We want a cordless tracked pool cleaner for private pool owners who are tired of dragging a cable and a hose around. It should clean the floor, the walls and the waterline of pools up to 300 m² and 0.6 to 3 m deep, and run 3 hours on a charge. It needs to pull at least 20 m³/h, catch fine dust as well as leaves, hold 1 kg of wet debris, sweep to within 15 mm of a wall and get over 40 mm obstacles such as drain covers. The owner empties it from above without tools. Full of water, the debris container pulls with about 45 N.

Keep it within 550 mm long, 480 wide and 320 high, and 13.5 kg dry, because people carry it and store it on a shelf. Lifted out full of water it pulls on its handle with 200 N. It lives in chlorinated or salt water and in the sun, so IP68. It also has to work with our dock, which is already designed. The dock finds the robot under water, hooks the carrying handle and charges from below, through a coil on the centreline or two contact fingers. The fingers are 141 mm apart, and the line between them is 15.5 mm ahead of the coil's centre.

We sell under our own brand and have it built under contract, 20,000 a year. Retail is about €1,300, so I need a factory cost near €380. The contract maker is a normal appliance firm: sheet metal, machining, die casting, extrusion, plastics and rubber moulding, printing for samples and electronics assembly, with the usual catalogue suppliers for the rest.

The designer's answer:

**What three hours in a pool ask for**

The front rollers sweep 248 mm. At 0.2 m/s that is 0.248 × 0.2 × 10,800 s = 536 m² in 3 hours, or 1.8 passes over the largest pool. Climbs take a tenth of that time, at 0.1 m/s. This leaves 0.9 × 536 = 482 m² of floor, or 1.6 passes, and 0.248 × 0.1 × 1,080 s = 27 m² of wall. I budget 41 W for the pumps at 2,200 rpm, 21 W for the tracks and 6 W for electronics, 68 W in all. Full suction takes 113 W, and the boost 12 W more. With both for a tenth of the time the mean is 0.9 × 68 + 0.1 × 125 = 74 W, or 222 Wh in 3 hours. A 6S3P pack of 3.5 Ah 18650 cells holds 21.6 V × 10.5 Ah = 227 Wh. Cheaper cells of 3.05 Ah would hold 198 Wh and stop after 2.7 hours.

Foam floats trim the robot to about 0.2 kg in water, so a wall climb lifts only 2 N. The hard load is at the pool's edge: 200 N on the handle.

**Basket behind the pumps**

Pumps and basket both want the middle. The basket is 121 mm deep and the pump ducts end 210 mm above the floor. Stacked, they reach 331 mm before any lid, and the limit is 320. So the basket stands behind the pumps, over its own intake slot. This costs length, which we have: the robot is 484 mm long and 280 high.

Water enters the slot, rises through the basket, crosses the flooded tub and leaves upward through two ducts. The jets also press the robot down, or onto a wall.

**Brushes ahead of the tracks**

The tracks are 409 mm over their outer faces. Edge brushes of 69 mm beside them would make 547 mm, against a limit of 480. In front of the tracks the brushes fit, and the total is 430. Their fins reach 215 mm from the centreline, level with the guide rollers that run along the wall.

Motors of their own for the brushes would add two motors, two sealed shafts and two drivers. The cost target rules that out. Instead, a second pinion in each drive wheel's ring gear takes power forward through a geared arm. Gears of 60:18 and 18:22 turn the brush 2.73 times as fast as the wheel. At 45 rpm on the wheel the fin tips move at 0.59 m/s over a floor that passes at 0.33 m/s, so they scrub.

**Track drive**

Each side has a 20 W geared motor at 150 rpm, with an 18-tooth pinion in a 60-tooth ring gear. The wheel gets 3 N m rated and 6.5 N m peak. I allow 0.5 N m at the brush, which is 1.36 N m at the wheel, and 0.4 N m for the rear roller that the track drives. The remaining 1.24 N m at a 70.5 mm pitch radius gives 17.6 N a side, 35 N in all. Weight in water takes 2 N and drag 0.5 × 1,000 × 0.12 m² × 0.33² = 6.5 N, 8.5 N together.

At peak, the motor's 1.95 N m puts 108 N on the pinion's teeth. With module 2, 7.5 mm of face in mesh and a form factor of 0.3, that is 24 MPa, against about 65 at acetal's yield. The rated load gives 11 MPa, against about 25 for fatigue. The pinion's hub runs in the side frame, so the frame takes the tooth force and the motor's seals don't. Side frames, wheels and arms are glass-filled nylon.

The track is one TPU moulding, 47.5 mm wide, made 5 mm short and stretched on. On the fitted track the rollers' fins stand 0.5 to 1 mm proud of the lugs and bend on the floor.

**Pumps, and the grip on a wall**

Two 40 W motors turn 70 mm impellers directly at 2,800 rpm. Each needs 0.11 N m, or 32 W. I design them for 13 m³/h each. The throat narrows to 189 × 12.4 mm in the basket's neck, the tightest place: at 26 m³/h water passes it at 3.1 m/s, and that speed alone costs 34 W of the 64 W on the shafts.

Through two 72 mm outlets, 7.2 kg/s at 0.89 m/s gives 6.4 N of thrust. With friction of 0.6 that holds 3.8 N. A deck float that ended level with the ducts and short of the fenders would leave 0.5 kg in water, or 5 N, and the robot would slip. So the float stands 12 mm above the ducts and reaches out into both fenders. These 0.35 litres lift 0.3 kg and leave 0.2 kg. The controller slows climbs to 0.1 m/s, where 2 N of weight and 0.6 N of drag make 2.6 N.

For obstacles a small propeller in the rear wall pushes ahead. It needs 0.022 N m at 4,000 rpm, or 9 W from a 12 W potted motor.

**One dry box**

Battery, board, drive motors and pump motors share one sealed core. Aluminium for core and tub would shed heat better. At equal walls it adds about 2 kg, which takes 12 kg to 14, and it needs protection from salt. So the core is PC-ABS and the tub ABS. The core's cover has 20 screws at most 41 mm apart, over a 3 mm cord squeezed to 2.2.

All four shafts leave through the same output housing, with one bearing and two lip seals. That is one tool and one reaming jig.

**Rollers from pipe**

There are three roller lengths. A moulded tube for each would need three long cores. Sawn PVC pipe needs none, and one moulded hub serves all twelve ends. Pressed EPDM sleeves carry the fins. The axles are 316 hexagon bar, so torque needs no keys there.

**What moulding asks of the shape**

At 20,000 a year nearly every structural piece earns an injection tool. Walls are mostly 2 to 3.5 mm with 0.6° of draft or more, and faces where the mould halves shut on each other lean 4°. Most loaded inside corners are rounded. Pieces in the sun are mostly ASA, and the small gears and the bushes are acetal. Thin flat rubber parts are die-cut.

**Lifting and emptying**

The handle's pull runs through two hollow towers of the deck, along ribs and down two tie screws to the chassis, 100 N a side. The lever from tower to screw is 14.4 mm, so the ribs see 1.4 N m and about 10 MPa.

To empty it, the owner presses the latch, folds the lid forward over the control panel and lifts the basket by its bar. A 180 micron mesh stays in; the 20 micron pad inside it can be left out for leaves.

**Leads**

The wiring of battery, drives and pumps stays in the core. Camera, keypad, charging and boost leads plug into sealed M8 sockets with 4, 5, 6 and 3 poles, so none can be swapped. Slack in the keypad's lead lets the top be held above its seat while it is plugged. The charging lead serves both the coil and the contacts, and an ultrasonic link in the nose talks to the dock.

**Building and repair**

The core is closed and pressure-tested first. Underside parts, bumper, nose, rollers and side frames go onto the chassis. The core drops in, then ducts and impellers. The finished top is plugged and held by four well screws and two tie screws from below. Wheels, tracks and side covers follow, then basket and lid. All of these come off for service without opening the core.

**Check against the brief**

- Size: met, 484 × 430 × 280 mm of 550 × 480 × 320.
- Depth of 0.6 m: met, it covers the robot even upright, at 484 mm.
- Mass: 12 kg by estimate, of 13.5; to be weighed.
- Run time: 227 / 74 = 3.1 h with a new pack. Just enough on paper, by 2%, with no reserve for ageing, which takes a larger pack; to be tested.
- 300 m²: 1.6 passes of the floor on paper; real coverage to be tested. The walls take several runs: a pool of 25 × 12 m, 1.5 m deep, has 111 m² of wall, at 3 m 222 m², and a run does 27 m². Whether up to nine runs will do is to be asked of the buyer.
- Flow of 20 m³/h: 26 m³/h planned at full suction, and 26 × 2,200 / 2,800 = 20.4 m³/h in normal cleaning; to be tested, with the throat as the main loss. At 2,000 rpm it would be 18.6 m³/h, too little. The higher speed takes 31 × 1.1³ = 41 W for the pumps instead of 31 W, and its price is dearer cells and more heat in the core. Flow and run time both clear their limits by only 2% on planned figures, so neither is shown. They must be measured together, and the neck widened if either falls short.
- Walls and waterline: to be tested. On paper a climb at 0.1 m/s takes 2.6 N of the 3.8 N that the jets hold at full suction; the 0.2 kg and the trim are to be checked in water. At the waterline the nose comes out and loses its lift, so the controller runs the boost there. Whether that is enough is still to be shown. The 1.2 N to spare carries about 0.2 kg of sand; with 1 kg the robot slips, so narrower outlets must press it harder. Long climbs will cost run time.
- Within 15 mm of a wall: met with a straight wall alongside, where the fins touch it. Missed head-on, where they meet the floor 46 mm from the wall, so the controller makes the last pass along it. Each corner keeps 46 × 46 mm unswept and needs a corner brush, unless the buyer exempts it.
- 40 mm obstacles: to be tested. The belly's ribs clear the floor by only about 10 mm, so the rollers and boost must carry the body up. If they can't, the belly has to be raised.
- 200 N on the handle: about 10 MPa in the deck's ribs; to be pull-tested.
- Debris of 1 kg and 45 N on the basket: to be tested.
- Fine dust: a 20 micron layer is fitted; to be tested.
- Leaves: to be tested; if they jam in the 12.4 mm neck, it must be wider.
- Emptying from above without tools: met, latch, lid and basket move by hand.
- Chlorine, salt and sun: to be tested, above all on the NBR shaft seals. If they harden, FKM replaces them. Sea water is 2.5% denser than fresh and lifts the robot's 11.8 litres by 0.3 kg more, so there it floats when the pumps stop. For such pools it needs 0.3 kg of ballast, which it doesn't have yet. The usual salt pool, 0.3% denser, takes only 0.04 kg of the 0.2 kg.
- IP68 at 3 m: to be tested. Each core is proofed at 0.5 bar against 0.3 bar of water.
- Dock: contact spacing (2 × 70.5 = 141 mm) and coil position (31.5 − 16 = 15.5 mm) met; hooking, link and charging to be tested. The link reaches 10 m and the largest pool 28 m corner to corner, so it needs more range.
- Cost: not costed; to be priced against €380 before release. Brushes driven by the track motors, shared hubs and housings, and sawn pipe serve it.

Some weak spots stay open. The plastic core must lose more than 20 W at 2,200 rpm, so full suction, on which the climbs depend, stops when the pack reaches 50 °C. How soon must be worked out; the core may need a metal plate in its wall. Two of each arm's three gears run in walls only 2.5 mm thick, where sand will cause wear; they need bushes. The closed ends of the ring gear's tooth spaces are still sharp and need a radius.

design.py (build123d, millimetres) builds the pieces and their assembly, and ends with product, the parts list, where each made piece names the folder of its shop programs. Its other words: bodies: what moves as one, the first standing still; joins: how the copies of a body hold; joints: a tree, each at 0 in the pose drawn; stops: copies that meet at the end of a range; couples: gears, screws, belts and cables; rolls: how it runs on the floor; springs: their two ends; cables: drawn only; order: each copy with the way it comes from, and how far; show: about six seconds of the product at work; along: threaded on before the wire is fixed; limbs: a latch, tab or flap that bends as part of its piece; yearly: how many are made in a year; spec: the ratings, loads, sizes and flows of such a product; drives: what moves each axis; tools: tool points with their payload. Part 1 of 4:

FILE: design.py
"""Cordless tracked pool cleaner. +y is the front; the origin lies on the floor under the middle of the plan."""

import math
from functools import cache
from itertools import accumulate

from build123d import *


SUB, CLIP, BASE = Mode.SUBTRACT, Mode.INTERSECT, (Align.CENTER, Align.CENTER, Align.MIN)
UP, DOWN, AHEAD, ASTERN = (0, 0, 1), (0, 0, -1), (0, 1, 0), (0, -1, 0)
SIDES = (1, -1)  # right, left
C = "corner"  # marks a corner in an outline; between corners it is a smooth curve

# ---- Mouldings
WALL, THIN, SEAM = 3, 2.2, 0.4
DRAFT = 0.6
SHUT_OFF = 4  # degrees, where the mould's halves shut on each other
LEAN, STEEP, SHUT = (math.tan(math.radians(a)) for a in (DRAFT, 2 * DRAFT, SHUT_OFF))
BLEND, THIN_BLEND, CORE_BLEND, RIB_BLEND = WALL / 2, 1.2, 1.8, 0.8  # inside corners have half the wall as their radius, ribs' roots a quarter
GATE_SINK = 0.8  # a face that has a gate stands so far back from its neighbour, which keeps the vestige clear
PILOT = {2.9: 2.3, 3.5: 2.8, 4.2: 3.3}  # cored holes for thread-forming screws
BOSS = {2.9: 6, 3.5: 7.2, 4.2: 8.6}

# ---- Axes, as (y, z)
WHEEL_AXIS, REAR_AXIS, BRUSH_AXIS = (74, 76), (-196, 46), (196, 46)
PUMP_X, PUMP_Y = 88, 74
BOOST_Z = 128
HINGE_Y, HINGE_Z, HINGE_D, KNUCKLE_X = -19.8, 274.6, 4, 30.5  # so high that the lid folds over the panel and frees the basket
GUIDE_X, GUIDE_Y, GUIDE_D, GUIDE_H = 204.3, -202, 21, 8

# ---- Tracks: inner teeth of module 3, pitched on the middle of the band, about which it bends
TRACK_X, TRACK_W, TRACK_BAND, TRACK_LUGS = 180.75, 47.5, 3, 47
LUG_H, LUG_STEP = 3.5, 1.6  # the rollers' fins stand proud of the fitted track, and bend on the floor to scrub it
TRACK_TEETH, WHEEL_TEETH, REAR_TEETH, TRACK_MODULE = 95, 47, 27, 3
TRACK_PINCH = 0.8  # moulded so far inside its path, 5 short, and stretched over the wheels to about 30 N
COG_H, COG_W = 2.8, 18
WHEEL_R, REAR_R = ((teeth * TRACK_MODULE - TRACK_BAND) / 2 for teeth in (WHEEL_TEETH, REAR_TEETH))
WHEEL_X, WEB_X, WHEEL_END = 158, 168.5, 192  # inner edge, web and outer edge of both wheels

# ---- Gears
MODULE, GEAR_W, GEAR_RECESS, BACKLASH = 2, 8, 2.6, 0.3
RING_TEETH, PINION_TEETH, BRUSH_TEETH = 60, 18, 22
PINION_X, ARM_GEAR_X = 159.6, 131
IDLER_GATE = (10, 0, ARM_GEAR_X - 0.7)
RING_SPAN = MODULE * (RING_TEETH - PINION_TEETH) / 2
IDLER_SPAN = MODULE * (PINION_TEETH + BRUSH_TEETH) / 2
ARM_SPAN = IDLER_SPAN + MODULE * BRUSH_TEETH
REACH = math.dist(WHEEL_AXIS, BRUSH_AXIS)
TAKE_OFF_ANGLE = -math.degrees(math.asin((WHEEL_AXIS[1] - BRUSH_AXIS[1]) / REACH) + math.acos((RING_SPAN**2 + REACH**2 - ARM_SPAN**2) / (2 * RING_SPAN * REACH)))
MOTOR_AXIS = (WHEEL_AXIS[0] - RING_SPAN, WHEEL_AXIS[1])
TAKE_OFF_AXIS = (WHEEL_AXIS[0] + RING_SPAN * math.cos(math.radians(TAKE_OFF_ANGLE)), WHEEL_AXIS[1] + RING_SPAN * math.sin(math.radians(TAKE_OFF_ANGLE)))
ARM_ANGLE = math.degrees(math.atan2(BRUSH_AXIS[1] - TAKE_OFF_AXIS[1], BRUSH_AXIS[0] - TAKE_OFF_AXIS[0]))
ARM_X, ARM_JOINT, ARM_END, ARM_R, JOURNAL_D = 125, 142.5, 145, 27.2, 16

# ---- Rollers: the rings of fins as (from x, to x), and the barrel under them
FINS, FIN_R, BARREL_R, TUBE_D, TUBE_WALL = 20, 46, 27, 48, 2
FRONT_RINGS, FRONT_BARREL, FRONT_TWIST = [(3, 41), (47, 82), (88, 124)], (12, 118), 10
EDGE_RINGS, EDGE_BARREL, EDGE_TWIST = [(146, 178), (184, 215)], (147, 205), 17
REAR_RINGS, REAR_BARREL = [(1.7, 30), (32.5, 60.5), (63, 91.5), (94, 122), (124.5, 151.3)], (12, 144)
HUB_FLANGE, HUB_NOSE, SLEEVE_BORE = 2, 1.7, 47  # the sleeves are stretched onto the tubes
HUB_KEY_D, HUB_VENT_D, HUB_VENT_R = 4, 4.5, 17.3
FRONT_VENTS, REAR_VENTS = (44, 85), [(a + b) / 2 for a, b in REAR_RINGS[1:4]]  # the rows of holes by which the rollers flood and drain
TUBE_VENTS = {FRONT_BARREL: [(270 + a, z, 9) for z in FRONT_VENTS for a in (-14, 14)], EDGE_BARREL: [], REAR_BARREL: [(270, z, 14) for z in REAR_VENTS]}  # (angle, x, diameter)
AXLE_AF, AXLE_TIP_D, AXLE_START, AXLE_SHOULDER, AXLE_THREAD, AXLE_DRILLED = 8, 6, 0.5, 11, 11, 15
FRONT_AXLE_END, REAR_AXLE_END = EDGE_BARREL[1] + HUB_NOSE, 184
CLIP_X, CLIP_D, CLIP_T, CLIP_GROOVE = FRONT_BARREL[0] - HUB_NOSE, 5, 0.7, 0.75  # for a DIN 6799 clip, on which the inner hub stops

# ---- Chassis
TUB_X, TUB_Y, TUB_BACK, TUB_Z, PAD_Z, TUB_TOP = 152, 143, -172, 18, 13, 155
BILGE_R, NOSE_R, LEDGE_Z = 18, 12, 100
PAD_X, PAD_BLEND, FRONT_PAD_END, REAR_PAD_START = 111, 7, -47, -87
WELL_X, WELL_YS, WELL_D = 142.5, (71, -23), 15
MOUTH_X, MOUTH_Y, THROAT_X, THROAT_Y, THROAT_BACK, THROAT_Z = 102.5, -16.5, 95, -33, -46, 40
RIB_PITCH, RIB_H, HOOK_Y, HOOK_D = 20, 2.5, 89, 22.4
CONTACT_X, CONTACT_Y, CONTACT_L, CONTACT_T = 70.5, 31.5, 25, 3
PANEL_W, PANEL_L, PANEL_Y, COIL_Y = 37, 80, 40, 16
POT_W, POT_L, POT_H, EYE_H = 9, CONTACT_L + 11, 7, 7.5  # the cup in which a contact's eye is potted
SKID_X, SKID_FRONT, SKID_BACK, SKID_BOW = 109, -100, -135, 2.5
CHEEK_R, CHEEK = 9, [(118, 86), (140, 86), (160, 79), (160, 96), (137, 127), (118, 127)]  # the bilge is fuller beside the drive wheel
FRAME_T, FRAME_INSET, STUB_D, STUB_END = 3.5, 3.5, 24, 186
FRAME_X = TUB_X + FRAME_T
THRUST_X, THRUST_D = REAR_BARREL[1] + 0.3, 23.8  # a collar on each side frame, inside the nose of the rear roller's hub, takes that roller's outward thrust
SPIGOT_D, SPIGOT_L, PINION_SEATS = 19.8, 2.5, ((MOTOR_AXIS, 14.2), (TAKE_OFF_AXIS, 14.4))  # a side frame bears both pinions, and its spigots round them locate it in the tub
DRAIN_Y, DRAIN_Z, DRAIN_W, DRAIN_H = -86, 62, 48, 34
COVER_X, POST_X = 199, 175.5
COVER_RIM, COVER_INSET = 192.5, 1  # its rim stands beside the track's teeth

# ---- Sealed core
CORE_X, CORE_BACK, CORE_FRONT, CORE_Z, CORE_TOP, CORE_WALL, CORE_FLANGE, COVER_T = 117, -3, 128.5, 30, 116, 3.5, 11, 4
FOOT_X, FOOT_YS, GUSSET_YS, DOWEL_X, DOWEL_D = 138, (-5, 15), (6, 13.6), 127.5, 4
FOOT_FLOAT, TAB_HOLE_D = 1, 4.5  # the right dowel locates the core; the left foot's slots leave so much each way for shrinkage
CORE_Y, CORE_L = (CORE_BACK + CORE_FRONT) / 2, CORE_FRONT - CORE_BACK
CUP_D, CUP_DEPTH, CUP_FLANGE, CUP_BOLT_R, MOTOR_BOLT_R, SHAFT_D, SHAFT_FLAT = 48, 13, 4, 33, 14, 8, 1
DRIVE_FACE, DRIVE_SHAFT, PUMP_FACE, PUMP_SHAFT, DRIVE_FLATS = 114, 34, 115, 54, (0, 180)
SEAT_D, SEAT_DEPTH = 16, 7.3  # H7, for a 688 bearing, 8 x 16 x 5: it is tight on the shaft, and slides in here between the shoulder and the motor's pilot
SEAL_D, SEAL_T, SEAL_DEPTH = 14, 4, 16.5  # H8, for two DIN 3760 shaft seals 8 x 14 x 4
PACK_W, PACK_L, PACK_H, PACK_Y, PACK_PAD, PACK_LEAD = 113, 68, 59, 87, 2, (36, 104)
BOARD_W, BOARD_L, BOARD_T, BOARD_Y, BOARD_Z = 190, 46, 1.6, 26, 110
BOARD_HOLES = [(x, y) for x in (-90, -30, 30, 90) for y in (-18.5, 18.5)]
# The main board's sockets: along its front edge by x, the others by (x, y)
EDGE_SOCKETS = {"battery": 0, "boost": 19, "keypad": -19, "charge": 44, "camera": -44, "depth": -59}
DRIVE_SOCKET, PUMP_SOCKET_Y, LEAD_Z = (16, 22), 28, 104  # the pumps' sockets lie in the board's ends
PORTS, PORT_Z = [(-14, 104), (14, 104), (-14, 76), (14, 76), (-42, 112)], 124  # four sealed sockets and the depth sensor
LEADS = {"Camera": (4, 118), "Charge": (6, 300), "Keypad": (5, None), "Boost": (3, None)}  # at each socket: its poles, and the way that an angled plug points
PLUG_D, PLUG_SEAT, PLUG_TOP, PLUG_ELBOW, PLUG_ARM = 10, 5, 32, 15, 17
NOSE_WAY, NOSE_WAY_Z = (-46, -30), 140.2  # where the camera's lead and the depth hose pass into the nose
HOSE_D, HOSE_BORE, HOSE_L, BARB_Y = 5, 3, 36, (6, 15)
DUCT_R, DUCT_Z, DUCT_TOP, DUCT_FOOT_R, DUCT_FOOT_Z, IMPELLER_R = 36.4, 150, 210, 45, 130, 35
NOZZLE_R, BOOST_L, BOOST_BOLT_X = 20, 26, 9.5
CABLE_WAY, CABLE_WAY_Y, CABLE_WAY_H, KEYPAD_WAY, GASKET_T = (44, 68), 78, 20, (0, 58), 1.2  # GASKET_T: the ports' washers, squeezed from 1.5

# ---- Top. The roof is curved lengthwise and across
ROOF_Z, ROOF_Y, ROOF_R_LONG, ROOF_R_CROSS = 260, 60, 470, 300
DECK_TOP = TUB_TOP + WALL
VISOR_Z, VISOR_FROM, VISOR_TO = 218, 146, 192
LID_T, LID_GAP, SPINE_H, LATCH_T, PAD_H = 2.7, 1.3, 12, 2.6, 19
HUMP_Z, BEZEL_TOP, LENS_Z, KEYPAD_Z, KEYPAD_Y = 267.2, 279, 276.5, 270, 24
BEZEL_Z, BEZEL_ROOF = HUMP_Z, LENS_Z - 2
KEYPAD_W, KEYPAD_L, KEYPAD_SHIFT, SWITCH_H, LAMP_CHIP = 43, 40, -2.5, 2.8, (-13, 11.5)
KEY_Y, KEY_DISH, LIGHT_Y, KEYPAD_HOLES = 34, 12, 14.5, [(-15, 3), (15, 3)]
MODE_LAMPS = [(-18.5, LIGHT_Y), (18.5, LIGHT_Y), (-18.5, 5), (0, 5), (18.5, 5)]
BAR_LAMPS = [(-4, LIGHT_Y), (4, LIGHT_Y)]
GRIP_Z, SCOOP_Z = 221, 192
GRILLE_DEPTH, TRAY_DEPTH = 9, 9.6
LATCH_TILT, LATCH_PIN_H, LATCH_PIN_D, SPRING_TILT, BARB_DEPTH = 31, 7, 3, 33.3, 19
BAY_FLOOR, BASKET_Z, BASKET_RIM, NECK_Z = DECK_TOP + 2.5, 42, DECK_TOP + 5, 66
BROW_Y, BROW_Z, BUMPER_END, RANGER_YS = 218, 194, -148, (204, 211.5)
LINK_Y, LINK_Z = 188, 140
SPRING_D, SPRING_WIRE, SPRING_FREE, SPRING_FITTED = 7.4, 0.6, 16, SPINE_H + 0.1
GRAB_X, GRAB_Y, GRAB_W = 81.5, -91.5, 19.5
BAY_GATE, LENS_GATE = (45, -182), (9, 9)  # on their undersides
BAY_SCREW, GRIP_X, TIE_Y, SILL_Z = (26, -192), 64.5, 149.6, CORE_TOP - 4.2
NECK_STUDS = [(x, THROAT_BACK - 6) for x in (-80, -40, 0, 40, 80)]

# Outlines: the right half, from the front round to the back.
# Shell: each row is a point of the rim and the point where the flank above it runs into the roof.
SHELL = [(0, 191.5, 0, 182), (22, 191.3, 20, 181), (44, 190, 40, 179.5), (60, 188.5, 55, 177), (72, 191, 66, 174.5), (83, 195.5, 75, 172), (96, 194.5, 84, 168),
         (107, 188, 93, 163), (118.5, 178, 102, 156), (130, 167, 111, 147), (141, 154, 119, 138), (149, 135.5, 126, 126), (154, 117, 132, 112), (157.5, 100.5, 136, 98),
         (162.5, 88, 138, 86), (170.5, 76, 139, 74), (180, 65.5, 139, 62), (188, 52, 139, 49), (192, 35.5, 141, 35), (191.5, 22, 144, 21), (187.5, 6, 149, 5),
         (184, -22, 153, -20), (180.5, -59, 152, -55), (177.5, -88, 149, -82), (174, -109, 145, -103), (167, -125, 140, -117), (156, -138.5, 133, -129),
         (135.5, -156.5, 119, -146), (114, -172.5, 102, -162), (92.5, -186.5, 85, -177), (62, -202, 57, -191), (30, -209, 28, -198), (0, -210, 0, -199)]
HORN = [(x, y, C) for x, y in ((91, 189), (97, 194.5), (99, 194.5), (110, 184.5), (116, 177.5), (112, 175))]  # the point at each end of the visor
INSERT = [(0, 183.5), (37.5, 181), (59, 177), (75.5, 172.5), (91, 165), (107, 153), (123, 135), (133.5, 112.5), (141.5, 82, C), (138, 67), (135.5, 47.5, C),
          (117.5, 33.5), (101.5, 23), (80, 11), (58.5, 2.5), (40, -2), (0, -6)]
INSERT_REBATE = [(78, 175, C), (110, 160), (135, 128), (146, 82, C), (136.5, 84, C), (128.5, 111), (118.5, 132), (103.5, 149), (88.5, 160.5), (76.5, 166.5, C)]
GRILLE = [(0, 113.5), (20, 113.5), (40, 113.7), (56, 117), (66.5, 126), (74.5, 138.5), (84, 144), (93.5, 140.5), (107, 127), (120, 107), (129.5, 85.5), (134, 67), (132, 54),
          (123, 43), (101.5, 29.5), (80, 18), (68, 15), (59.5, 20.5), (54.5, 37.5), (48, 56), (40, 68.5), (27, 74.5), (0, 77)]
SLATS = [(25, 28.5), (37, 42), (49, 55), (61, 68), (72.5, 80.5), (84.5, 93), (97.5, 106), (110.5, 119)]  # x at y 120 and at y 20
HUMP_FOOT = [(0, 73.5), (25, 71.5), (37.5, 65.5), (45, 54), (51, 36), (54, 18), (50, 5), (36, -1), (0, -3.5)]
HUMP_TOP = [(0, 56), (18, 54), (27, 48.5), (32, 39), (36, 26), (39, 13), (38.5, 4), (31, 0.5), (0, 0)]
GRIP = [(0, 190, C), (80, 190, C), (75.5, 173, C), (68, 151, C), (0, 151, C)]
SCOOP_TOP = [(0, 177), (30, 176), (50, 172), (60, 160), (63, 145), (60, 131), (51, 123.5), (30, 120.5), (0, 120)]
SCOOP_FLOOR = [(0, 176), (24, 175), (39, 172), (48, 161), (51, 147), (48, 135), (40, 129), (24, 126.5), (0, 126)]  # leaves the fingers 29 behind the handle
BEZEL = [(0, 53.5), (12, 53), (20, 51), (25.5, 46.5), (32, 32), (37.5, 11), (40.5, -11.5, C), (29.5, -14.3, C), (0, -14.3, C)]
BEZEL_ROOM = [(0, 51.2), (12, 50.7), (19, 49), (23.6, 45.2), (29.8, 31.4), (35.3, 10.6), (36.6, 0.5, C), (0, 0.5, C)]
LENS = [(0, 46.5), (10, 46.2), (16, 44.5), (20.5, 39.5), (26, 24), (30, 10), (31, 4), (28.5, -1), (21.5, -3), (0, -3.5)]
KEY = [(0, 45.7), (10, 45.4), (15.6, 43.8), (19.9, 39), (23.4, 30), (24.8, 24.5), (24, 22, C), (13.5, 22, C), (10.5, 25.5, C), (0, 25.5, C)]
LID = [(0, -15), (20, -14), (40.5, -11), (61.5, -7), (85.5, 2), (106.5, 12.5), (117.5, 15), (128, 11.5), (142, 1.5), (151.5, -9.5), (155, -21), (153.5, -47.5), (150.5, -80),
       (145.5, -109.5), (136, -130), (118.5, -151), (97, -173.5), (81, -189), (68, -202.5), (54.5, -209), (27.5, -212), (0, -213)]
BAY = [(0, -10, C), (20, -9), (40, -6.5), (60, -2.5), (84, 6), (105, 16.5), (118, 19.5), (130, 15.5), (145, 4.5), (154, -8), (156.5, -22), (154, -48), (149.5, -80), (144, -109),
       (134.5, -129), (117, -150), (96, -172), (80, -188), (67, -201.5), (54, -208), (27, -211), (0, -212, C)]
SPINE = [(0, -23.3, C), (40.8, -23.3, C), (42, -40), (43, -65), (41.5, -100.5), (37.5, -138), (32.5, -170, C), (0, -170, C)]
WINDOW_TOP = [(0, -31), (22, -32), (33, -36), (37, -47), (36.5, -70), (34.5, -100), (31.5, -130), (26, -140), (0, -141)]
WINDOW_FOOT = [(0, -49.5), (18, -50.5), (27, -53.5), (30, -61), (29.7, -76), (28, -100), (25.3, -128), (21, -136), (0, -137)]
PAD = [(0, -130.5), (10, -130.7), (17, -132), (20.5, -138), (20, -154.5), (18.7, -166), (16, -172), (9, -174), (0, -174)]
LATCH = [(0, 16), (9, 15.9), (17.2, 17.6), (20.5, 25), (21.4, 35), (21.7, 45), (21.8, 56, C), (29, 51), (33, 41), (32.3, 13), (29.8, -12.5), (24.5, -23), (14, -26.3), (0, -26.5)]  # along the roof's slope
TRIM = [(184, -60.5, C), (180.5, -95), (175.5, -117.5), (168, -130.5), (154.5, -147), (130.5, -166.5), (103, -184.5), (81.5, -197), (70.5, -201.5, C)]
DECK = [(0, 184, C), (96, 182, C), (112, 170, C), (122, 160, C), (132, 142.8, C), (151.5, 142.8, C), (153.5, 117, C), (157, 100.5), (162, 88), (170, 76), (179.5, 65.5), (187.5, 52), (191.5, 35.5),
        (191, 16), (190, 2.5, C), (186.3, 2.5, C), (180.8, -60.5, C), *TRIM, (54, -207), (27, -210), (0, -211)]
FASCIA = {LEDGE_Z: [(0, 221), (55, 221), (92, 220), (110, 216.5), (126.5, 206), (140, 188), (149.5, 167), (154, 143), (155, 120, C), (0, 120, C)],
          160: [(0, 213), (53, 213), (88, 211.5), (104, 207), (119, 196), (132, 179), (141, 161), (146.5, 141), (148, 120, C), (0, 120, C)],
          VISOR_Z + 4: [(0, 193), (50, 194), (83, 195), (98, 193.5), (110, 184), (121, 171), (129, 156), (134, 139), (136, 120, C), (0, 120, C)]}
BUMPER = {LEDGE_Z: [(0, -120, C), (151, -120, C), (150, -148), (143, -168), (130, -182), (111, -199), (95, -211), (78, -217), (46, -221), (0, -225)],
          122: [(0, -120, C), (154.5, -120, C), (153.5, -149), (147, -169), (134, -183.5), (115, -201.5), (98.5, -214), (81, -220.5), (48, -224.5), (0, -228.5)],
          142: [(0, -120, C), (154, -120, C), (152.5, -147), (144.5, -165.5), (131, -179.5), (112, -196.5), (96, -208.5), (79, -216), (47, -221.5), (0, -225.5)],
          DECK_TOP: [(0, -120, C), (152, -120, C), (150, -143), (138, -157), (122, -169), (103, -182), (88, -191), (72, -200), (44, -210), (0, -213)]}
NOSE_FLOAT = [(x, y, C) for x, y in ((0, 206), (85, 204), (102, 198), (116, 185), (120, 159), (0, 159))]
DECK_FLOAT = [(x, y, C) for x, y in ((0, 120), (52, 120), (74, 137), (100, 137), (121, 119), (134, 92), (136, 62), (160, 60), (167, 48), (167, 6), (152, 4), (134, 18),
                                     (118, 23), (84, 10), (58, 1), (0, -6))]  # reaches into the fenders, behind the well's post
CAMERA_WAY_X = -33.5
BASKET_TOP, BASKET_FOOT = [(135, -19), (127, -125), (88, -165)], [(123, -24), (117, -101), (88, -128)]


def both(*points):
    """The points and their mirror images on the left."""
    return [(s * p[0], *p[1:]) for s in SIDES for p in points]


def roof(x, y, depth=0):
    """The height of the roof, or of the surface that lies so deep under it."""
    r = ROOF_R_LONG - ROOF_R_CROSS + math.sqrt((ROOF_R_CROSS - depth) ** 2 - x * x)
    return ROOF_Z - ROOF_R_LONG + math.sqrt(r * r - (y - ROOF_Y) ** 2)


def on_arm(along, across):
    """(y, z) of a point on a front arm, from its input gear."""
    a = math.radians(ARM_ANGLE)
    return TAKE_OFF_AXIS[0] + along * math.cos(a) - across * math.sin(a), TAKE_OFF_AXIS[1] + along * math.sin(a) + across * math.cos(a)


def around(centre, r, angles):
    return [(centre[0] + r * math.cos(math.radians(a)), centre[1] + r * math.sin(math.radians(a))) for a in angles]


def tub_inside(z):
    """Half the inner width of the tub at that height."""
    return TUB_X - 3.7 + (z - TUB_Z) * LEAN


def tub_front(z):
    """Half its inner length."""
    return TUB_Y - 3.7 + (z - TUB_Z) * LEAN


# ---- Screws, A4 stainless: thread, length, what they clamp, and (seat of the head, way of the tip) for each
def upright(way, points):
    return [(p, way) for p in points]


def sideways(sign, points):
    return [(p, (sign * math.copysign(1, p[0]), 0, 0)) for p in both(*points)]


DIAGONALS, DUCT_FEET = (45, 135, 225, 315), (90, 180, 270)
ARM_BOLTS = [(s, t) for s in (17, 62) for t in (19.6, -19.6)]
SIDE_SCREW_Y = 29.5
FLANGE_BOLTS = [(x, y) for x in (-112, -78, -38, 0, 38, 78, 112) for y in (CORE_BACK - 6.5, CORE_FRONT + 6.5)] + both(*[(CORE_X + 6.5, y) for y in (SIDE_SCREW_Y, 68, 108)])
SCREWS = {
    "Well screw": (4.2, 16, 6, upright(UP, both(*[(WELL_X, y, TUB_TOP - WALL) for y in WELL_YS]))),
    "Tie screw": (4.2, 16, 3.7, upright(UP, both((GRIP_X, TIE_Y, LEDGE_Z)))),
    "Strip screw": (2.9, 13, 5, upright(UP, [(x, -57.5, TUB_Z - 5) for x in (-84.5, 0, 84.5)])),
    "Rest screw": (3.5, 13, 3, upright(UP, both((52, -73, TUB_Z + 3)))),
    "Skid screw": (3.5, 9.5, 2.5, upright(DOWN, both((30, -93, 26.5), (95, -93, 26.5), (116, -124, 29)))),
    "Support screw": (2.9, 9.5, 3.3, [((0, s * tub_front(z - 2), z), (0, s, 0)) for s in SIDES for z in (36, 66)]),
    "Fascia screw": (4.2, 32, 22, upright(AHEAD, both(*[(128, tub_front(137), z) for z in (133, 146)]))),
    "Bumper screw": (4.2, 32, 22, upright(ASTERN, both((45, TUB_BACK + 2.6, 128), (92, TUB_BACK + 2.6, 128)))),
    "Frame screw": (4.2, 16, 2.7, sideways(1, [(tub_inside(z - 2), y, z) for y, z in ((100, 110), (48, 48), (-46, 100), (-46, 46), (-125, 76))])),
    "Arm screw": (3.5, 22, TUB_X - ARM_JOINT, sideways(-1, [(TUB_X, *on_arm(*p)) for p in ARM_BOLTS[:2]])),
    "Arm cover screw": (2.9, 13, 2.2, sideways(-1, [(ARM_END - WALL, *on_arm(*p)) for p in ARM_BOLTS[2:]])),
    "Gear screw": (3.5, 13, 3, sideways(1, [(ARM_GEAR_X, *TAKE_OFF_AXIS)])),
    "Disc screw": (4.2, 16, 3, sideways(-1, [(STUB_END + WALL, *WHEEL_AXIS)])),
    "Side screw": (4.2, 16, 2.5, sideways(-1, [(POST_X + 2.5, y, z) for y, z in ((-16, 102), (-16, 32), (-140, 46))])),
    "Core screw": (3.5, 13, 4, upright(DOWN, both((20, 151, CORE_TOP), (FOOT_X, 0, CORE_Z + 4)))),
    "Flange screw": (3.5, 13, COVER_T, upright(DOWN, [(x, y, CORE_TOP + COVER_T) for x, y in FLANGE_BOLTS])),
    "Drive screw": (3.5, 13, CUP_FLANGE, sideways(-1, [(DRIVE_FACE + CUP_DEPTH + CUP_FLANGE, *p) for p in around(MOTOR_AXIS, CUP_BOLT_R, DIAGONALS)])),
    "Pump screw": (3.5, 13, CUP_FLANGE, upright(DOWN, both(*[(*p, PUMP_FACE + CUP_DEPTH + CUP_FLANGE) for p in around((PUMP_X, PUMP_Y), CUP_BOLT_R, DIAGONALS)]))),
    "Duct screw": (3.5, 13, 3, upright(DOWN, both(*[(*p, DUCT_FOOT_Z + WALL) for p in around((PUMP_X, PUMP_Y), DUCT_FOOT_R, DUCT_FEET)]))),
    "Case screw": (3.5, 13, 3, upright(DOWN, both((67, 60, CORE_Z + 18), (67, 112, CORE_Z + 18)))),
    "Board screw": (2.9, 9.5, BOARD_T, upright(UP, [(x, BOARD_Y + y, BOARD_Z - BOARD_T) for x, y in BOARD_HOLES])),
    "Shell screw": (3.5, 13, 3, upright(UP, both((175, 31, TUB_TOP), (161, -100, TUB_TOP), (98, 169, 209)))),
    "Insert screw": (3.5, 13, 3, upright(UP, both((168, -28, TUB_TOP - WALL)))),
    "Bay screw": (3.5, 13, 3, upright(UP, both((*BAY_SCREW, TUB_TOP)))),
    "Handle screw": (4.2, 19, 5.6, upright(UP, both((GRIP_X, 164, GRIP_Z - 5.6)))),
    "Tower screw": (3.5, 19, 9, upright(UP, both((46, 20, 237)))),
    "Tray screw": (2.9, 13, 7, upright(UP, both((107, 140, 217)))),
    "Bezel screw": (2.9, 9.5, 2.6, upright(UP, both((28.5, 9, BEZEL_Z - 2.6), (26.5, 33, BEZEL_Z - 2.6)))),
    "Spine screw": (2.9, 13, 4.5, upright(UP, both((27, -29.5, 245.5)))),
    "Pad screw": (2.9, 16, 7, upright(UP, both((10, -153, 203.5)))),
    "Flap screw": (2.9, 9.5, 0.8, upright(DOWN, [(*q, NECK_Z + 2) for q in NECK_STUDS])),
    "Grab screw": (3.5, 13, 2.2, upright(UP, both((GRAB_X - 9, GRAB_Y, BASKET_RIM)))),
    "Sensor screw": (2.9, 13, 3, upright(AHEAD, both((27, 196, BROW_Z), (44, 196, BROW_Z)))),
    "Link screw": (2.9, 9.5, 2.5, upright(AHEAD, both((21, LINK_Y + 7, LINK_Z)))),
}


# ================================================================ Features
def block(x0, x1, y0, y1, z0, z1):
    return Solid.make_box(abs(x1 - x0), abs(y1 - y0), abs(z1 - z0), Plane((min(x0, x1), min(y0, y1), min(z0, z1))))


def rod(a, b, d):
    way = Vector(b) - Vector(a)
    return Solid.make_cylinder(d / 2, way.length, Plane(a, z_dir=way))


def post(root, tip, d, lean=LEAN):
    """A drafted post, d across at its tip."""
    way = Vector(tip) - Vector(root)
    return Solid.make_cone(d / 2 + way.length * lean, d / 2, way.length, Plane(root, z_dir=way))


def bore(mouth, end, d):
    """A cored hole, d across at its mouth."""
    return post(mouth, end, d - 2 * (Vector(end) - Vector(mouth)).length * LEAN)


def rib(a, b, root, tip, t):
    """A drafted rib along z between two points of the plan, t thick at its tip."""
    way, more = Vector(b) - Vector(a), 2 * abs(tip - root) * LEAN
    mid = (Vector(a) + Vector(b)) / 2
    return Solid.make_loft([Wire.make_rect(way.length + g, t + g, Plane((mid.X, mid.Y, z), way, UP)) for z, g in ((root, more), (tip, 0))], True)


def shut_block(x0, x1, y0, y1, z0, z1):
    """A block with that plan at z1, whose sides lean outward toward z0 so that a mould can shut on them."""
    rings = [Wire.make_polygon([(x0 - g, y0 - g, z), (x1 + g, y0 - g, z), (x1 + g, y1 + g, z), (x0 - g, y1 + g, z)]) for z, g in ((z0, abs(z1 - z0) * SHUT), (z1, 0))]
    return Solid.make_loft(rings, True)


def level(builder, axis, at):
    """The edges that lie in the plane which crosses that axis there."""
    return builder.edges().filter_by(lambda e: all(abs((e @ t).dot(axis.direction) - at) < 0.01 for t in (0, 0.5, 1)))


def nearest(builder, *points):
    """For each point, the edge whose middle lies nearest to it."""
    middles = [(edge @ 0.5, edge) for edge in builder.edges()]
    return list({min(middles, key=lambda pair: (pair[0] - point).length)[1]: None for point in points})


def seats(name, side=0):
    """(head, way) of the screws of that name, on one side or on both."""
    return [(Vector(at), Vector(way)) for at, way in SCREWS[name][3] if at[0] * side >= 0]


def clearances(name, side=0):
    d, _, grip, _ = SCREWS[name]
    return [rod(at - way, at + way * (grip + 0.9), d + 0.5) for at, way in seats(name, side)]


def pilots(name, depth=None, side=0):
    d, length, grip, _ = SCREWS[name]
    return [bore(at + way * (grip - 0.01), at + way * (grip + depth if depth else length + 0.7), PILOT[d]) for at, way in seats(name, side)]


def bosses(name, height, side=0):
    d, _, grip, _ = SCREWS[name]
    return [post(at + way * (grip + height), at + way * grip, BOSS[d]) for at, way in seats(name, side)]


def whole(half):
    return half + [(-p[0], *p[1:]) for p in half[::-1] if p[0] > 0] if half[0][0] == 0 else half


def grown(points, by):
    """A clockwise outline moved outward."""
    out = []
    for a, p, b in zip(points[-1:] + points, points, points[1:] + points[:1]):
        n, m = (Vector(u[1] - v[1], v[0] - u[0]).normalized() for u, v in ((a, p), (p, b)))
        step = (n + m) * (by / (1 + n.dot(m)))
        out.append((p[0] + step.X, p[1] + step.Y))
    return out


def wire(outline, points):
    """A closed wire through points in space, with the corners and the spacing of the outline."""
    count = len(outline)
    steps = [math.dist(outline[k][:2], outline[(k + 1) % count][:2]) for k in range(count)]
    corners = [k for k, p in enumerate(outline) if p[-1] == C]
    if not corners:
        return Wire([Edge.make_spline([Vector(p) for p in points], periodic=True, parameters=[0, *accumulate(steps)])])
    edges = []
    for a, b in zip(corners, corners[1:] + [corners[0] + count]):
        run = [Vector(points[k % count]) for k in range(a, b + 1)]
        edges.append(Edge.make_line(*run) if len(run) == 2 else Edge.make_spline(run, parameters=[0, *accumulate(steps[k % count] for k in range(a, b))]))
    return Wire(edges)


def contour(half, z, grow=0):
    outline = whole(half)
    return wire(outline, [(x, y, z) for x, y in grown(outline, grow)])


def draped(half, depth, grow=0):
    """The outline laid on the roof, or so deep under it."""
    outline = whole(half)
    return wire(outline, [(x, y, roof(x, y, depth)) for x, y in grown(outline, grow)])


def prism(half, z0, z1, grow=0, draft=0):
    """An outline raised from z0 to z1; draft 1 widens it upward, -1 narrows it."""
    if not draft:
        return Solid.extrude(Face(contour(half, z0, grow)), (0, 0, z1 - z0))
    return Solid.make_loft([contour(half, z0, grow), contour(half, z1, grow + draft * (z1 - z0) * LEAN)], True)


def funnel(top, foot, high, low, grow=0, flare=0):
    """A column whose wall runs from one outline, high under the roof, to another, low under it."""
    rings = [contour(top, 300, grow), draped(top, high, grow), draped(foot, low, grow + flare), contour(foot, 120, grow + flare)]
    walls = [Face.make_surface_from_curves(a, b) for upper, lower in zip(rings, rings[1:]) for a, b in zip(upper.edges(), lower.edges())]
    return Solid(Shell([Face(rings[0]), *walls, Face(rings[-1])]))


@cache
def under_roof(depth):
    grid = [[(x, y, roof(x, y, depth)) for y in range(-225, 200, 30)] for x in range(-170, 171, 34)]
    return Solid.extrude(Face.make_surface_from_array_of_points(grid, tol=0.004), (0, 0, -170))


def layer(shape, high, low):
    """What of a shape lies between two depths under the roof."""
    return (shape & under_roof(high)) - under_roof(low)


def roof_rib(a, b, high, low, t, taper=0):
    """A rib between two points of the plan that follows the roof, between two depths; t thick at its top."""
    side = Vector(b[1] - a[1], a[0] - b[0]).normalized() / 2
    spots = [Vector(a) + (Vector(b) - Vector(a)) * k / 3 for k in range(4)]
    corners = ((-t, high), (t, high), (t + taper, low), (-t - taper, low))
    return Solid.make_loft([Wire.make_polygon([((q := p + side * w).X, q.Y, roof(q.X, q.Y, depth)) for w, depth in corners]) for p in spots])


def across(x):
    """The plane of the axes' (y, z) at that x."""
    return Plane.YZ.offset(x)


def on_roof(tilt):
    """A frame on the roof's middle line, so many degrees behind its crown."""
    return Pos(0, ROOF_Y, ROOF_Z - ROOF_R_LONG) * Rot(tilt, 0, 0) * Pos(0, 0, ROOF_R_LONG)


def left_hand(shape, about=Plane.YZ):
    with BuildPart() as p:
        add(shape.mirror(about))
    return p.part


# ================================================================ Shell, fascia and bumper
def rim_height(y):
    t = min(max((y - VISOR_FROM) / (VISOR_TO - VISOR_FROM), 0), 1)
    return DECK_TOP + (VISOR_Z - DECK_TOP) * t * t * (3 - 2 * t)


@cache
def below_rim(lift=0):
    """All that lies under the shell's lower edge, which sweeps up into a visor at the front."""
    low, high, third = DECK_TOP + lift, VISOR_Z + lift, (VISOR_TO - VISOR_FROM) / 3
    with BuildPart() as p:
        with BuildSketch(Plane.YZ):
            with BuildLine():
                Bezier((VISOR_FROM, low), (VISOR_FROM + third, low), (VISOR_TO - third, high), (VISOR_TO, high))
                Polyline((VISOR_TO, high), (320, high), (320, 0), (-320, 0), (-320, low), (VISOR_FROM, low))
            make_face()
        extrude(amount=300, both=True)
    return p.part


@cache
def dome(depth):
    """The shell's outer body, or the body that lies so deep inside it: flanks that rise from the rim as quarter ellipses and run into the roof."""
    rim, shoulder = whole([r[:2] for r in SHELL]), whole([r[2:] for r in SHELL])
    spokes = [(Vector(a), Vector(b), rim_height(y) - 7) for (_, y), a, b in zip(rim, grown(rim, 0.3 - depth), shoulder)]

    def point(a, b, foot, t):  # t: 0 at the rim, 1 at the shoulder, 2 near the crown
        turn, v = min(t, 1) * math.pi / 2, max(t - 1, 0)
        p = a + (b - a) * (0.96 * (1 - math.cos(turn)) + 0.04 * math.sin(turn) + 1.5 * v * (1 - v) ** 2) + (Vector(0, ROOF_Y) - b) * (0.96 * v * v)
        return p.X, p.Y, ROOF_Z - depth if t == 2 else foot + (roof(p.X, p.Y, depth) - foot) * math.sin(turn)

    fine = [[point(*spoke, k / 100) for spoke in spokes] for k in range(201)]
    run = [0, *accumulate(sum(map(math.dist, a, b)) for a, b in zip(fine, fine[1:]))]
    levels = [fine[min(range(201), key=lambda k: abs(run[k] - run[-1] * step / 18))] for step in range(19)]
    skirt = [[(x, y, z - drop) for x, y, z in levels[0]] for drop in (30, 20, 10)]  # runs on under the rim, which is cut from it
    rings = [wire(rim, ring) for ring in ([(x, y, LEDGE_Z) for x, y, _ in levels[0]], *skirt, *levels)]
    faces = [Face(rings[0]), *Shell.make_loft(rings[:2], True).faces(), *Shell.make_loft(rings[1:]).faces(), Face(rings[-1])]
    return Solid(Shell(faces))


def make_shell():
    """White upper shell: a visor, two fenders and two wings round the openings for the top insert and the lid."""
    with BuildPart() as p:
        horn = prism(HORN, 195, VISOR_Z + 5, 0.2, -1) & below_rim(THIN)
        add([dome(0), horn, horn.mirror(Plane.YZ)])
        add(below_rim(), mode=SUB)
        add([prism(INSERT, 150, 280, SEAM), prism(LID, 150, 280, LID_GAP)], mode=SUB)
        add(block(-86, 86, -230, -170, 150, 200), mode=SUB)  # the wings end at the lid
        add(dome(WALL).cut(*bosses("Shell screw", 48)), mode=SUB)  # bosses
        add([bore(at, at + way * depth, PILOT[3.5] + 0.1) for (at, way), depth in zip(seats("Shell screw"), (28, 18, 17) * 2)], mode=SUB)
    return p.part


@cache
def fascia_body(depth):
    with BuildPart() as p:
        loft([Face(contour(half, z + (z > VISOR_Z) * depth - (z == LEDGE_Z) * depth, -depth * 1.05)) for z, half in FASCIA.items()])
    return p.part


@cache
def brow(depth):
    """The box over the sensors."""
    with BuildPart() as p:
        for y, less in ((186 - depth, 0), (BROW_Y - 4 - depth / 2, 0.6), (BROW_Y - 1.2 - depth, 1.7), (BROW_Y - depth, 4.5)):
            with BuildSketch(Plane.XZ.offset(-y)) as s:
                with Locations((0, BROW_Z)):
                    Trapezoid(152 - 2.8 * (depth + less), 2 * (VISOR_Z - BROW_Z - 0.6 - depth - less), 70)
                fillet(s.vertices(), 9 - depth - less)
        loft(ruled=True)
    return p.part


def make_fascia():
    """Dark front wall with the brow for camera and rangers. Its face is"""
    with BuildPart() as p:
        add([fascia_body(0), brow(0)])
        add([fascia_body(WALL) - Pos(0, 187.5, VISOR_Z - 3.3) * Rot(-1.5, 0, 0) * block(-170, 170, 0, 40, 0, 20), brow(WALL)], mode=SUB)
        add(below_rim(-SEAM), mode=CLIP)
        add([block(-170, 170, 100, TUB_Y + 0.2, 90, 230), Pos(0, TUB_Y, LEDGE_Z + 4.2) * Rot(-0.7, 0, 0) * block(-170, 170, -10, 90, -10, 0)], mode=SUB)
        add([boss & fascia_body(WALL / 2) for boss in bosses("Fascia screw", 36) + bosses("Link screw", 24)])
        add(bosses("Sensor screw", BROW_Y - 199 - WALL / 2))
        add([hole & fascia_body(WALL - 0.5) for hole in pilots("Fascia screw", 34) + pilots("Link screw", 22)] + pilots("Sensor screw", BROW_Y - 199 - WALL), mode=SUB)
        add(rod((0, BROW_Y - 7, BROW_Z), (0, 230, BROW_Z), 24.4), mode=SUB)  # camera window
        add([rod((x, 190, 136), (x, 230, 136), 5) for x in (115, -115)], mode=SUB)  # vents
        add(ranger_windows(), mode=SUB)
    return p.part


def ranger_windows(reach=90):
    return [block(s * 58, s * reach, *RANGER_YS, BROW_Z + 1, BROW_Z + 12) for s in SIDES]


@cache
def bumper_body(depth):
    with BuildPart() as p:
        loft([Face(contour(half, z + depth * ((z == DECK_TOP) - (z == LEDGE_Z)) / 10, -depth * (1.4 if z == DECK_TOP else 1.03))) for z, half in BUMPER.items()])
    return p.part


def make_bumper():
    """White rear wall, with the nozzle of the boost propeller"""
    nozzle, top = ((0, -235, BOOST_Z), (0, -198, BOOST_Z)), TUB_TOP - 0.2
    with BuildPart() as p:
        add(bumper_body(0))
        add(bumper_body(WALL), mode=SUB)
        add(block(-170, 170, -240, BUMPER_END, LEDGE_Z + 3.8, top), mode=CLIP)
        extrude(section(bumper_body(WALL - 1), Plane.XY.offset(top), mode=Mode.PRIVATE), 4, dir=DOWN, mode=SUB)  # its leaning top ends in a land on the inside
        add([boss & bumper_body(WALL / 2) for boss in (post(*nozzle, 2 * (NOZZLE_R + 1.8)), *bosses("Bumper screw", 36))])
        bars = [block(-30, 30, -240, -205, BOOST_Z + z, BOOST_Z + z + t) & bumper_body(0.3) for z, t in ((-13.3, 2.6), (-5.3, 2.6), (2.7, 2.6), (10.7, 12))]
        add(post(*nozzle[::-1], 2 * NOZZLE_R - 0.6) - [bar - bumper_body(WALL - 0.2) for bar in bars], mode=SUB)
        add([hole & bumper_body(WALL - 0.5) for hole in pilots("Bumper screw", 34)], mode=SUB)
        add([block(s * 28, s * 84, -240, -205, z, z + 4) for s in SIDES for z in (108.5, 116.5)], mode=SUB)  # the propeller's inlets
    return p.part


# ================================================================ Deck and basket bay
def basket_outline(z, grow=0):
    """The basket's outside at that height."""
    t = (z - BASKET_Z) / (BAY_FLOOR - BASKET_Z)
    half = [(a[0] + (b[0] - a[0]) * t, a[1] + (b[1] - a[1]) * t) for a, b in zip(BASKET_FOOT, BASKET_TOP)]
    with BuildSketch(Plane.XY.offset(z)) as s:
        Polygon(*grown(half + [(-x, y) for x, y in half[::-1]], grow)[::-1], align=None)
        fillet(s.vertices(), 24 + grow)
    return s.sketch.face()


def towers():
    """(x, y, height of the screw's seat) of the deck's hollow towers."""
    return [tuple(at) for name in ("Handle screw", "Tower screw", "Shell screw") for at, _ in seats(name) if at.Z > DECK_TOP]

def make_deck():
    """Black frame between chassis and shell; its edge is the trim along the wings."""
    with BuildPart() as p:
        add(prism(DECK, TUB_TOP, DECK_TOP))
        edge = [(0, -20, C), (186, -20, C), *TRIM, (0, -215, C)]
        bead = prism(edge, DECK_TOP - 1, DECK_TOP + 2.8, -0.2) - prism(edge, DECK_TOP - 2, DECK_TOP + 4, -2.4)
        add([bead & block(s * 88, s * 190, -61, -200, 150, 170) for s in SIDES])
        with BuildSketch(Plane.YZ):  # the skirts follow the tracks
            Polygon((-61, TUB_TOP + 1), (-142, TUB_TOP + 1), (-139, 122), (-128, 117), (-66, 134), align=None)
        skirt = prism(edge, 110, TUB_TOP + 1, -0.7, 1) - prism(edge, 109, TUB_TOP + 2, -2.6, -1)
        add(skirt & extrude(amount=200, both=True, mode=Mode.PRIVATE))
        add([post((x, y, DECK_TOP - 1), (x, y, z + WALL), 13.4) for x, y, z in towers()])
        add([post((x, WELL_YS[0], DECK_TOP - 1), (x, WELL_YS[0], DECK_TOP + 14), BOSS[4.2]) for x in (WELL_X, -WELL_X)])
        add([post((at.X, at.Y, DECK_TOP - 1), (at.X, at.Y, DECK_TOP + 9), BOSS[3.5]) for at, _ in seats("Insert screw")])
        # the bulkhead that closes the tub for the pumps' suction, and the posts and ribs that take the handle's pull down to the chassis
        notches = [block(s * 12.6, s * 27.4, 130, 150, 100, CORE_TOP + 0.3) for s in SIDES]
        notches += [rib((NOSE_WAY[0] - 0.3, TUB_Y), (NOSE_WAY[1] + 0.3, TUB_Y), SILL_Z, NOSE_WAY_Z + HOSE_D / 2 + 0.2, 10)]
        add(rib((-83.2, TUB_Y - 1.3), (83.2, TUB_Y - 1.3), TUB_TOP + 1, SILL_Z + 0.2, 1.7) - notches)
        add(bosses("Tie screw", TUB_TOP - LEDGE_Z - 2.7) + [rib((x, 140), (x, 161), DECK_TOP - 1, DECK_TOP + 16, 1.7) for x, in both((GRIP_X - 4.8,), (GRIP_X + 4.8,))])
        add([post((x, y, TUB_TOP - 1), (x, y, z), 9) for x, y, z in towers()], mode=SUB)
        add(pilots("Tie screw") + [post((at.X, at.Y, DECK_TOP + 1), at + way * 19, 4.4) for at, way in seats("Tie screw")], mode=SUB)
        add(Solid.extrude(basket_outline(TUB_TOP - 1, 2.5), (0, 0, 5)), mode=SUB)
        with BuildSketch(Plane.XY.offset(TUB_TOP - 1)):
            with Locations(both((PUMP_X, PUMP_Y))):
                Circle(DUCT_R + WALL + 0.1)
            with Locations((0, CABLE_WAY_Y)):  # for the cables; the deck's float covers it
                RectangleRounded(*CABLE_WAY, 6)
        extrude(amount=5, mode=SUB)
        add([bore((x, y, TUB_TOP - 1), (x, y, DECK_TOP + 12), PILOT[4.2] if y > 0 else 4.8) for x, y in both(*[(WELL_X, y) for y in WELL_YS])], mode=SUB)
        add(pilots("Insert screw", 13), mode=SUB)
        add(bore((*BAY_GATE, DECK_TOP + 1), (*BAY_GATE, DECK_TOP - GATE_SINK), 7), mode=SUB)  # clears the bay's gate
        add([hole for name in ("Shell screw", "Bay screw", "Handle screw", "Tower screw") for hole in clearances(name)], mode=SUB)
    return p.part


def make_side_insert():
    """Yellow plate on the fender."""
    with BuildPart() as p:
        for x, less in ((0, 0), (2.4, 0.2), (4.4, 2.4)):
            with BuildSketch(across(x)):
                RectangleRounded(61 - 2 * less, 30 - 2 * less, 7 - less)
        loft(ruled=True)
        with BuildSketch(across(1)), Locations((0, -WALL / 2)):
            Rectangle(24, WALL)
        extrude(amount=-22, taper=DRAFT)
        add(rod((-15.8, 0, -4), (-15.8, 0, 1), 4), mode=SUB)
    return p.part


def latch_points(*points):
    """(y, z) of points given along and square to the roof at the latch."""
    return [tuple((on_roof(LATCH_TILT) * Pos(0, u, w)).position)[1:] for u, w in points]


BARB = Pos(0, -10.5, -BARB_DEPTH) * Rot(-22, 0, 0)  # the hook bears on the catch square to the line to its pin, so that a pull doesn't open it
LIP, LIP_X = latch_points((-15, 2 - BARB_DEPTH), (-9.4, -0.25 - BARB_DEPTH), (-9.4, 1 - BARB_DEPTH), (-11.5, 3.4 - BARB_DEPTH), (-16.5, 4.6 - BARB_DEPTH)), 6


@cache
def bay_body(depth):
    return prism(BAY, DECK_TOP + depth, 270, -1 - depth, 1)


def under_catch():
    """The room under the catch, open through the floor. Its sides lean, for the mould shuts on them."""
    (back, low), (front, top) = LIP[:2]
    flare = (top - TUB_TOP) * SHUT
    with BuildPart() as p:
        with BuildSketch(Plane.YZ):
            Polygon((back - (low - TUB_TOP) * SHUT, TUB_TOP), (front + flare, TUB_TOP), LIP[1], LIP[0], align=None)
        extrude(amount=2 * LIP_X, both=True)
        with BuildSketch(Plane.XZ):
            Polygon((-LIP_X - flare, TUB_TOP), (LIP_X + flare, TUB_TOP), (LIP_X, top), (-LIP_X, top), align=None)
        extrude(amount=200, both=True, mode=CLIP)
    return p.part


def make_bay():
    """Tray under the lid that carries the basket's rim and the catch."""
    with BuildPart() as p:
        add(bay_body(0) & under_roof(4))
        add(bay_body(BAY_FLOOR - DECK_TOP), mode=SUB)
        fillet(level(p, Axis.Z, BAY_FLOOR), THIN_BLEND)
        add(Solid.extrude(basket_outline(DECK_TOP - 1, 1.4), (0, 0, 5)), mode=SUB)
        add([post((x, y, DECK_TOP + 1), (x, y, DECK_TOP + 14), d) for x, y, d in both((WELL_X, WELL_YS[1], BOSS[4.2]), (*BAY_SCREW, BOSS[3.5]))])
        add(pilots("Well screw", 12) + pilots("Bay screw", 12), mode=SUB)
        with BuildSketch(Plane.YZ):  # catch
            Polygon((LIP[0][0] - 0.2, DECK_TOP + 1), *LIP, (LIP[-1][0] - 1.1, DECK_TOP + 1), align=None)
        extrude(amount=LIP_X, both=True)
        for x in (-LIP_X + 0.7, LIP_X - 2.3):  # gussets behind it
            with BuildSketch(across(x)):
                Polygon((LIP[-1][0] + 1, DECK_TOP + 1), (LIP[-1][0] + 1, LIP[-1][1] - 1), (LIP[-1][0] - 1.5, LIP[-1][1] - 1), (LIP[-1][0] - 9, DECK_TOP + 1), align=None)
            extrude(amount=1.6)
        add(under_catch(), mode=SUB)
    return p.part


# ================================================================ Top insert, handle and control panel
@cache
def hump(depth):
    foot, top = whole(HUMP_FOOT), whole(HUMP_TOP)
    rings = [wire(foot, [(x, y, z) for x, y in grown([(a[0] + (b[0] - a[0]) * t, a[1] + (b[1] - a[1]) * t) for a, b in zip(foot, top)], -depth)])
             for t, z in ((-0.08, 246 - depth), (0.05, 256.5 - depth / 2), (0.4, 263.5 - depth * 0.8), (1, HUMP_Z - depth))]
    return Solid.make_loft(rings)


@cache
def scoop(grow):
    """The room for the hand behind and under the handle, with the seat for the handle's ends."""
    bowl = Solid.make_loft([contour(SCOOP_FLOOR, SCOOP_Z - grow, grow), contour(SCOOP_TOP, 258 + grow / 4, grow * 1.1)], True)
    return bowl + prism(GRIP, GRIP_Z - grow, 260 + grow, grow, 1)


def slats():
    """The grille's slats fan out toward the back; the name plate lies across the middle three."""
    lines = [(s * (front + (front - back) * 0.3), s * (back - (front - back) * 0.1)) for s in SIDES for front, back in SLATS]
    with BuildPart() as p:
        add([roof_rib((front, 150), (back, 10), 2.2, GRILLE_DEPTH - 0.6, 2.6, -0.2) for front, back in lines + [(0, 0)]])
        with BuildSketch(Plane.XY.offset(240)), Locations((0, 95)):
            SlotOverall(58, 12)
        add(layer(extrude(amount=25, mode=Mode.PRIVATE), 0.8, 3.6))
    return p.part


def make_top_insert():
    """Black middle of the roof: the hand scoop, the slatted grille over both outlets and the hump for the panel."""
    with BuildPart() as p:
        add(layer(prism(INSERT, 200, 270), 0, WALL))
        rebate = prism(INSERT_REBATE, 200, 270) - under_roof(1.3)
        add([rebate, rebate.mirror(Plane.YZ)], mode=SUB)
        add(scoop(2.6) & prism(INSERT, 180, 270, -0.1) & under_roof(1))
        add(scoop(0), mode=SUB)
        add([hump(0) - under_roof(1.2), *[post(at + way * 15.5, at + way * 7, BOSS[2.9]) & under_roof(1.5) for at, way in seats("Tray screw")]])
        add(hump(2.6).cut(*bosses("Tower screw", 20)), mode=SUB)
        add([post(at + way * 16.5, at + way * 9, BOSS[3.5] - 0.2) for at, way in seats("Tower screw")])
        add([hole & hump(2.2) for hole in pilots("Tower screw", 20)] + [rod(at + way * 6, at + way * 13.5, PILOT[2.9]) for at, way in seats("Tray screw")], mode=SUB)
        add(clearances("Handle screw") + clearances("Bezel screw") + [rod((0, KEYPAD_Y, 255), (0, KEYPAD_Y, 270), PLUG_D + 1)], mode=SUB)
        add(layer(funnel(GRILLE, GRILLE, 0.5, 12, THIN, -0.15), 1.5, GRILLE_DEPTH))
        add(funnel(GRILLE, GRILLE, -2, 12, -0.1, 0.2) - slats(), mode=SUB)
    return p.part


def make_outlet_tray():
    """Tinted floor under the grille, with a collar on each duct."""
    ears = seats("Tower screw") + seats("Tray screw")
    with BuildPart() as p:
        add(prism(GRILLE, 200, 270, THIN))
        add([rod((at.X, at.Y, 200), (at.X, at.Y, 270), 8.6) for at, _ in ears])
        add([rod((x, y, 200), (x, y, 270), d) for x, y, d in both((54, 22, 13), (102.5, 135.5, 10))])
        add(under_roof(TRAY_DEPTH), mode=CLIP)
        add(under_roof(TRAY_DEPTH + THIN), mode=SUB)
        add([post((x, y, 255), (x, y, DUCT_TOP + 2.3), 2 * DUCT_R + 3.4, STEEP) & under_roof(TRAY_DEPTH + 1) for x, y in both((PUMP_X, PUMP_Y))])
        add([post((x, y, 260), (x, y, DUCT_TOP), 2 * DUCT_R - 1.2, STEEP) for x, y in both((PUMP_X, PUMP_Y))], mode=SUB)
        add([post(at + way * 9, at + way * 3, 8, STEEP) for at, way in seats("Tower screw")] + [post(at + way * 7, at, 7.4, STEEP) for at, way in seats("Tray screw")])
        add([rod(at + way * 9, at + way * 20, 7.8) for at, way in seats("Tower screw")] + [rod(at + way * 7, at + way * 20, 6.6) for at, way in seats("Tray screw")], mode=SUB)
        add([post(at - way, at + way * (SCREWS[name][2] + 1), SCREWS[name][0] + 0.45) for name in ("Tower screw", "Tray screw") for at, way in seats(name)], mode=SUB)
    return p.part


def handle_body(depth):
    with BuildPart() as p:
        for x, front in ((-78, 171), (-40, 180), (0, 182.8), (40, 180), (78, 171)):
            back, top = 152.5 + depth, roof(x, 165, depth - 1.5)
            with BuildSketch(across(x)) as s:
                Polygon((back, GRIP_Z - 3), (front + 0.2 - depth, GRIP_Z - 3), (front - 0.8 - depth, top - 4), (back + 1.2, top + 3), align=None)
                fillet(s.vertices().sort_by(Axis.Y)[-2:], 6 - depth)
        loft()
        add(prism(GRIP, GRIP_Z - depth, 260, -SEAM - depth, -1), mode=CLIP)
    return p.part


def make_handle():
    """The bar that the hand and the dock's latch lift by: a ribbed channel, open below."""
    with BuildPart() as p:
        add(handle_body(0))
        add(handle_body(WALL).cut(*bosses("Handle screw", 30), *[rib((x, 150), (x, 185), 255, GRIP_Z - 4, 1.6) for x in range(-48, 49, 16)]), mode=SUB)
        add([hole & under_roof(1.5) for hole in pilots("Handle screw", 22)], mode=SUB)
    return p.part


def bezel_posts():
    """Its screw bosses, and two stepped pins that locate the keypad board."""
    steps = ((KEYPAD_Z + BOARD_T, 3.8), (KEYPAD_Z - 0.6, 2.1))
    return bosses("Bezel screw", BEZEL_ROOF - BEZEL_Z + 0.5) + [post((x, KEYPAD_Y + y, BEZEL_ROOF + 0.5), (x, KEYPAD_Y + y, z), d) for x, y in KEYPAD_HOLES for z, d in steps]


def make_bezel():
    """Grey frame of the control panel, with a window for each lamp. The keypad board is potted into it, and it carries the lid's hinge."""
    with BuildPart() as p:
        add(Solid.make_loft([contour(BEZEL, BEZEL_Z), contour(BEZEL, BEZEL_TOP - 1.5, -0.2), contour(BEZEL, BEZEL_TOP, -1.4)], True))
        add(prism(LENS, LENS_Z, BEZEL_TOP + 1), mode=SUB)
        add(bore((*LENS_GATE, LENS_Z + 1), (*LENS_GATE, LENS_Z - GATE_SINK), 3.6), mode=SUB)  # clears the lens's gate
        add([prism(BEZEL_ROOM, BEZEL_Z - 1, BEZEL_ROOF, 0, -1), rib((-36, -6.8), (36, -6.8), BEZEL_Z - 1, BEZEL_ROOF, 9.6)], mode=SUB)
        with BuildSketch(Plane.YZ):  # web of the knuckle
            Polygon((-13, BEZEL_Z), (-13, HINGE_Z + 1.4), (-17, HINGE_Z + 1.4), (-17, HINGE_Z - 1.4), (-14.46, HINGE_Z - 1.4), (-14.36, BEZEL_Z), align=None)
        extrude(amount=KNUCKLE_X, both=True)
        add(rod((-KNUCKLE_X, HINGE_Y, HINGE_Z), (KNUCKLE_X, HINGE_Y, HINGE_Z), 8.4))
        add(rod((-40, HINGE_Y, HINGE_Z), (40, HINGE_Y, HINGE_Z), HINGE_D + 0.3), mode=SUB)
        add(bezel_posts())
        add(pilots("Bezel screw"), mode=SUB)
        with BuildSketch(Plane.XY.offset(LENS_Z - WALL)):
            with Locations((0, KEY_Y)):
                Circle(2.5)
            with Locations((0, LIGHT_Y)):
                SlotOverall(16, 2.4)
            with Locations(MODE_LAMPS):
                SlotOverall(9, 3)
        extrude(amount=4, mode=SUB)
    return p.part
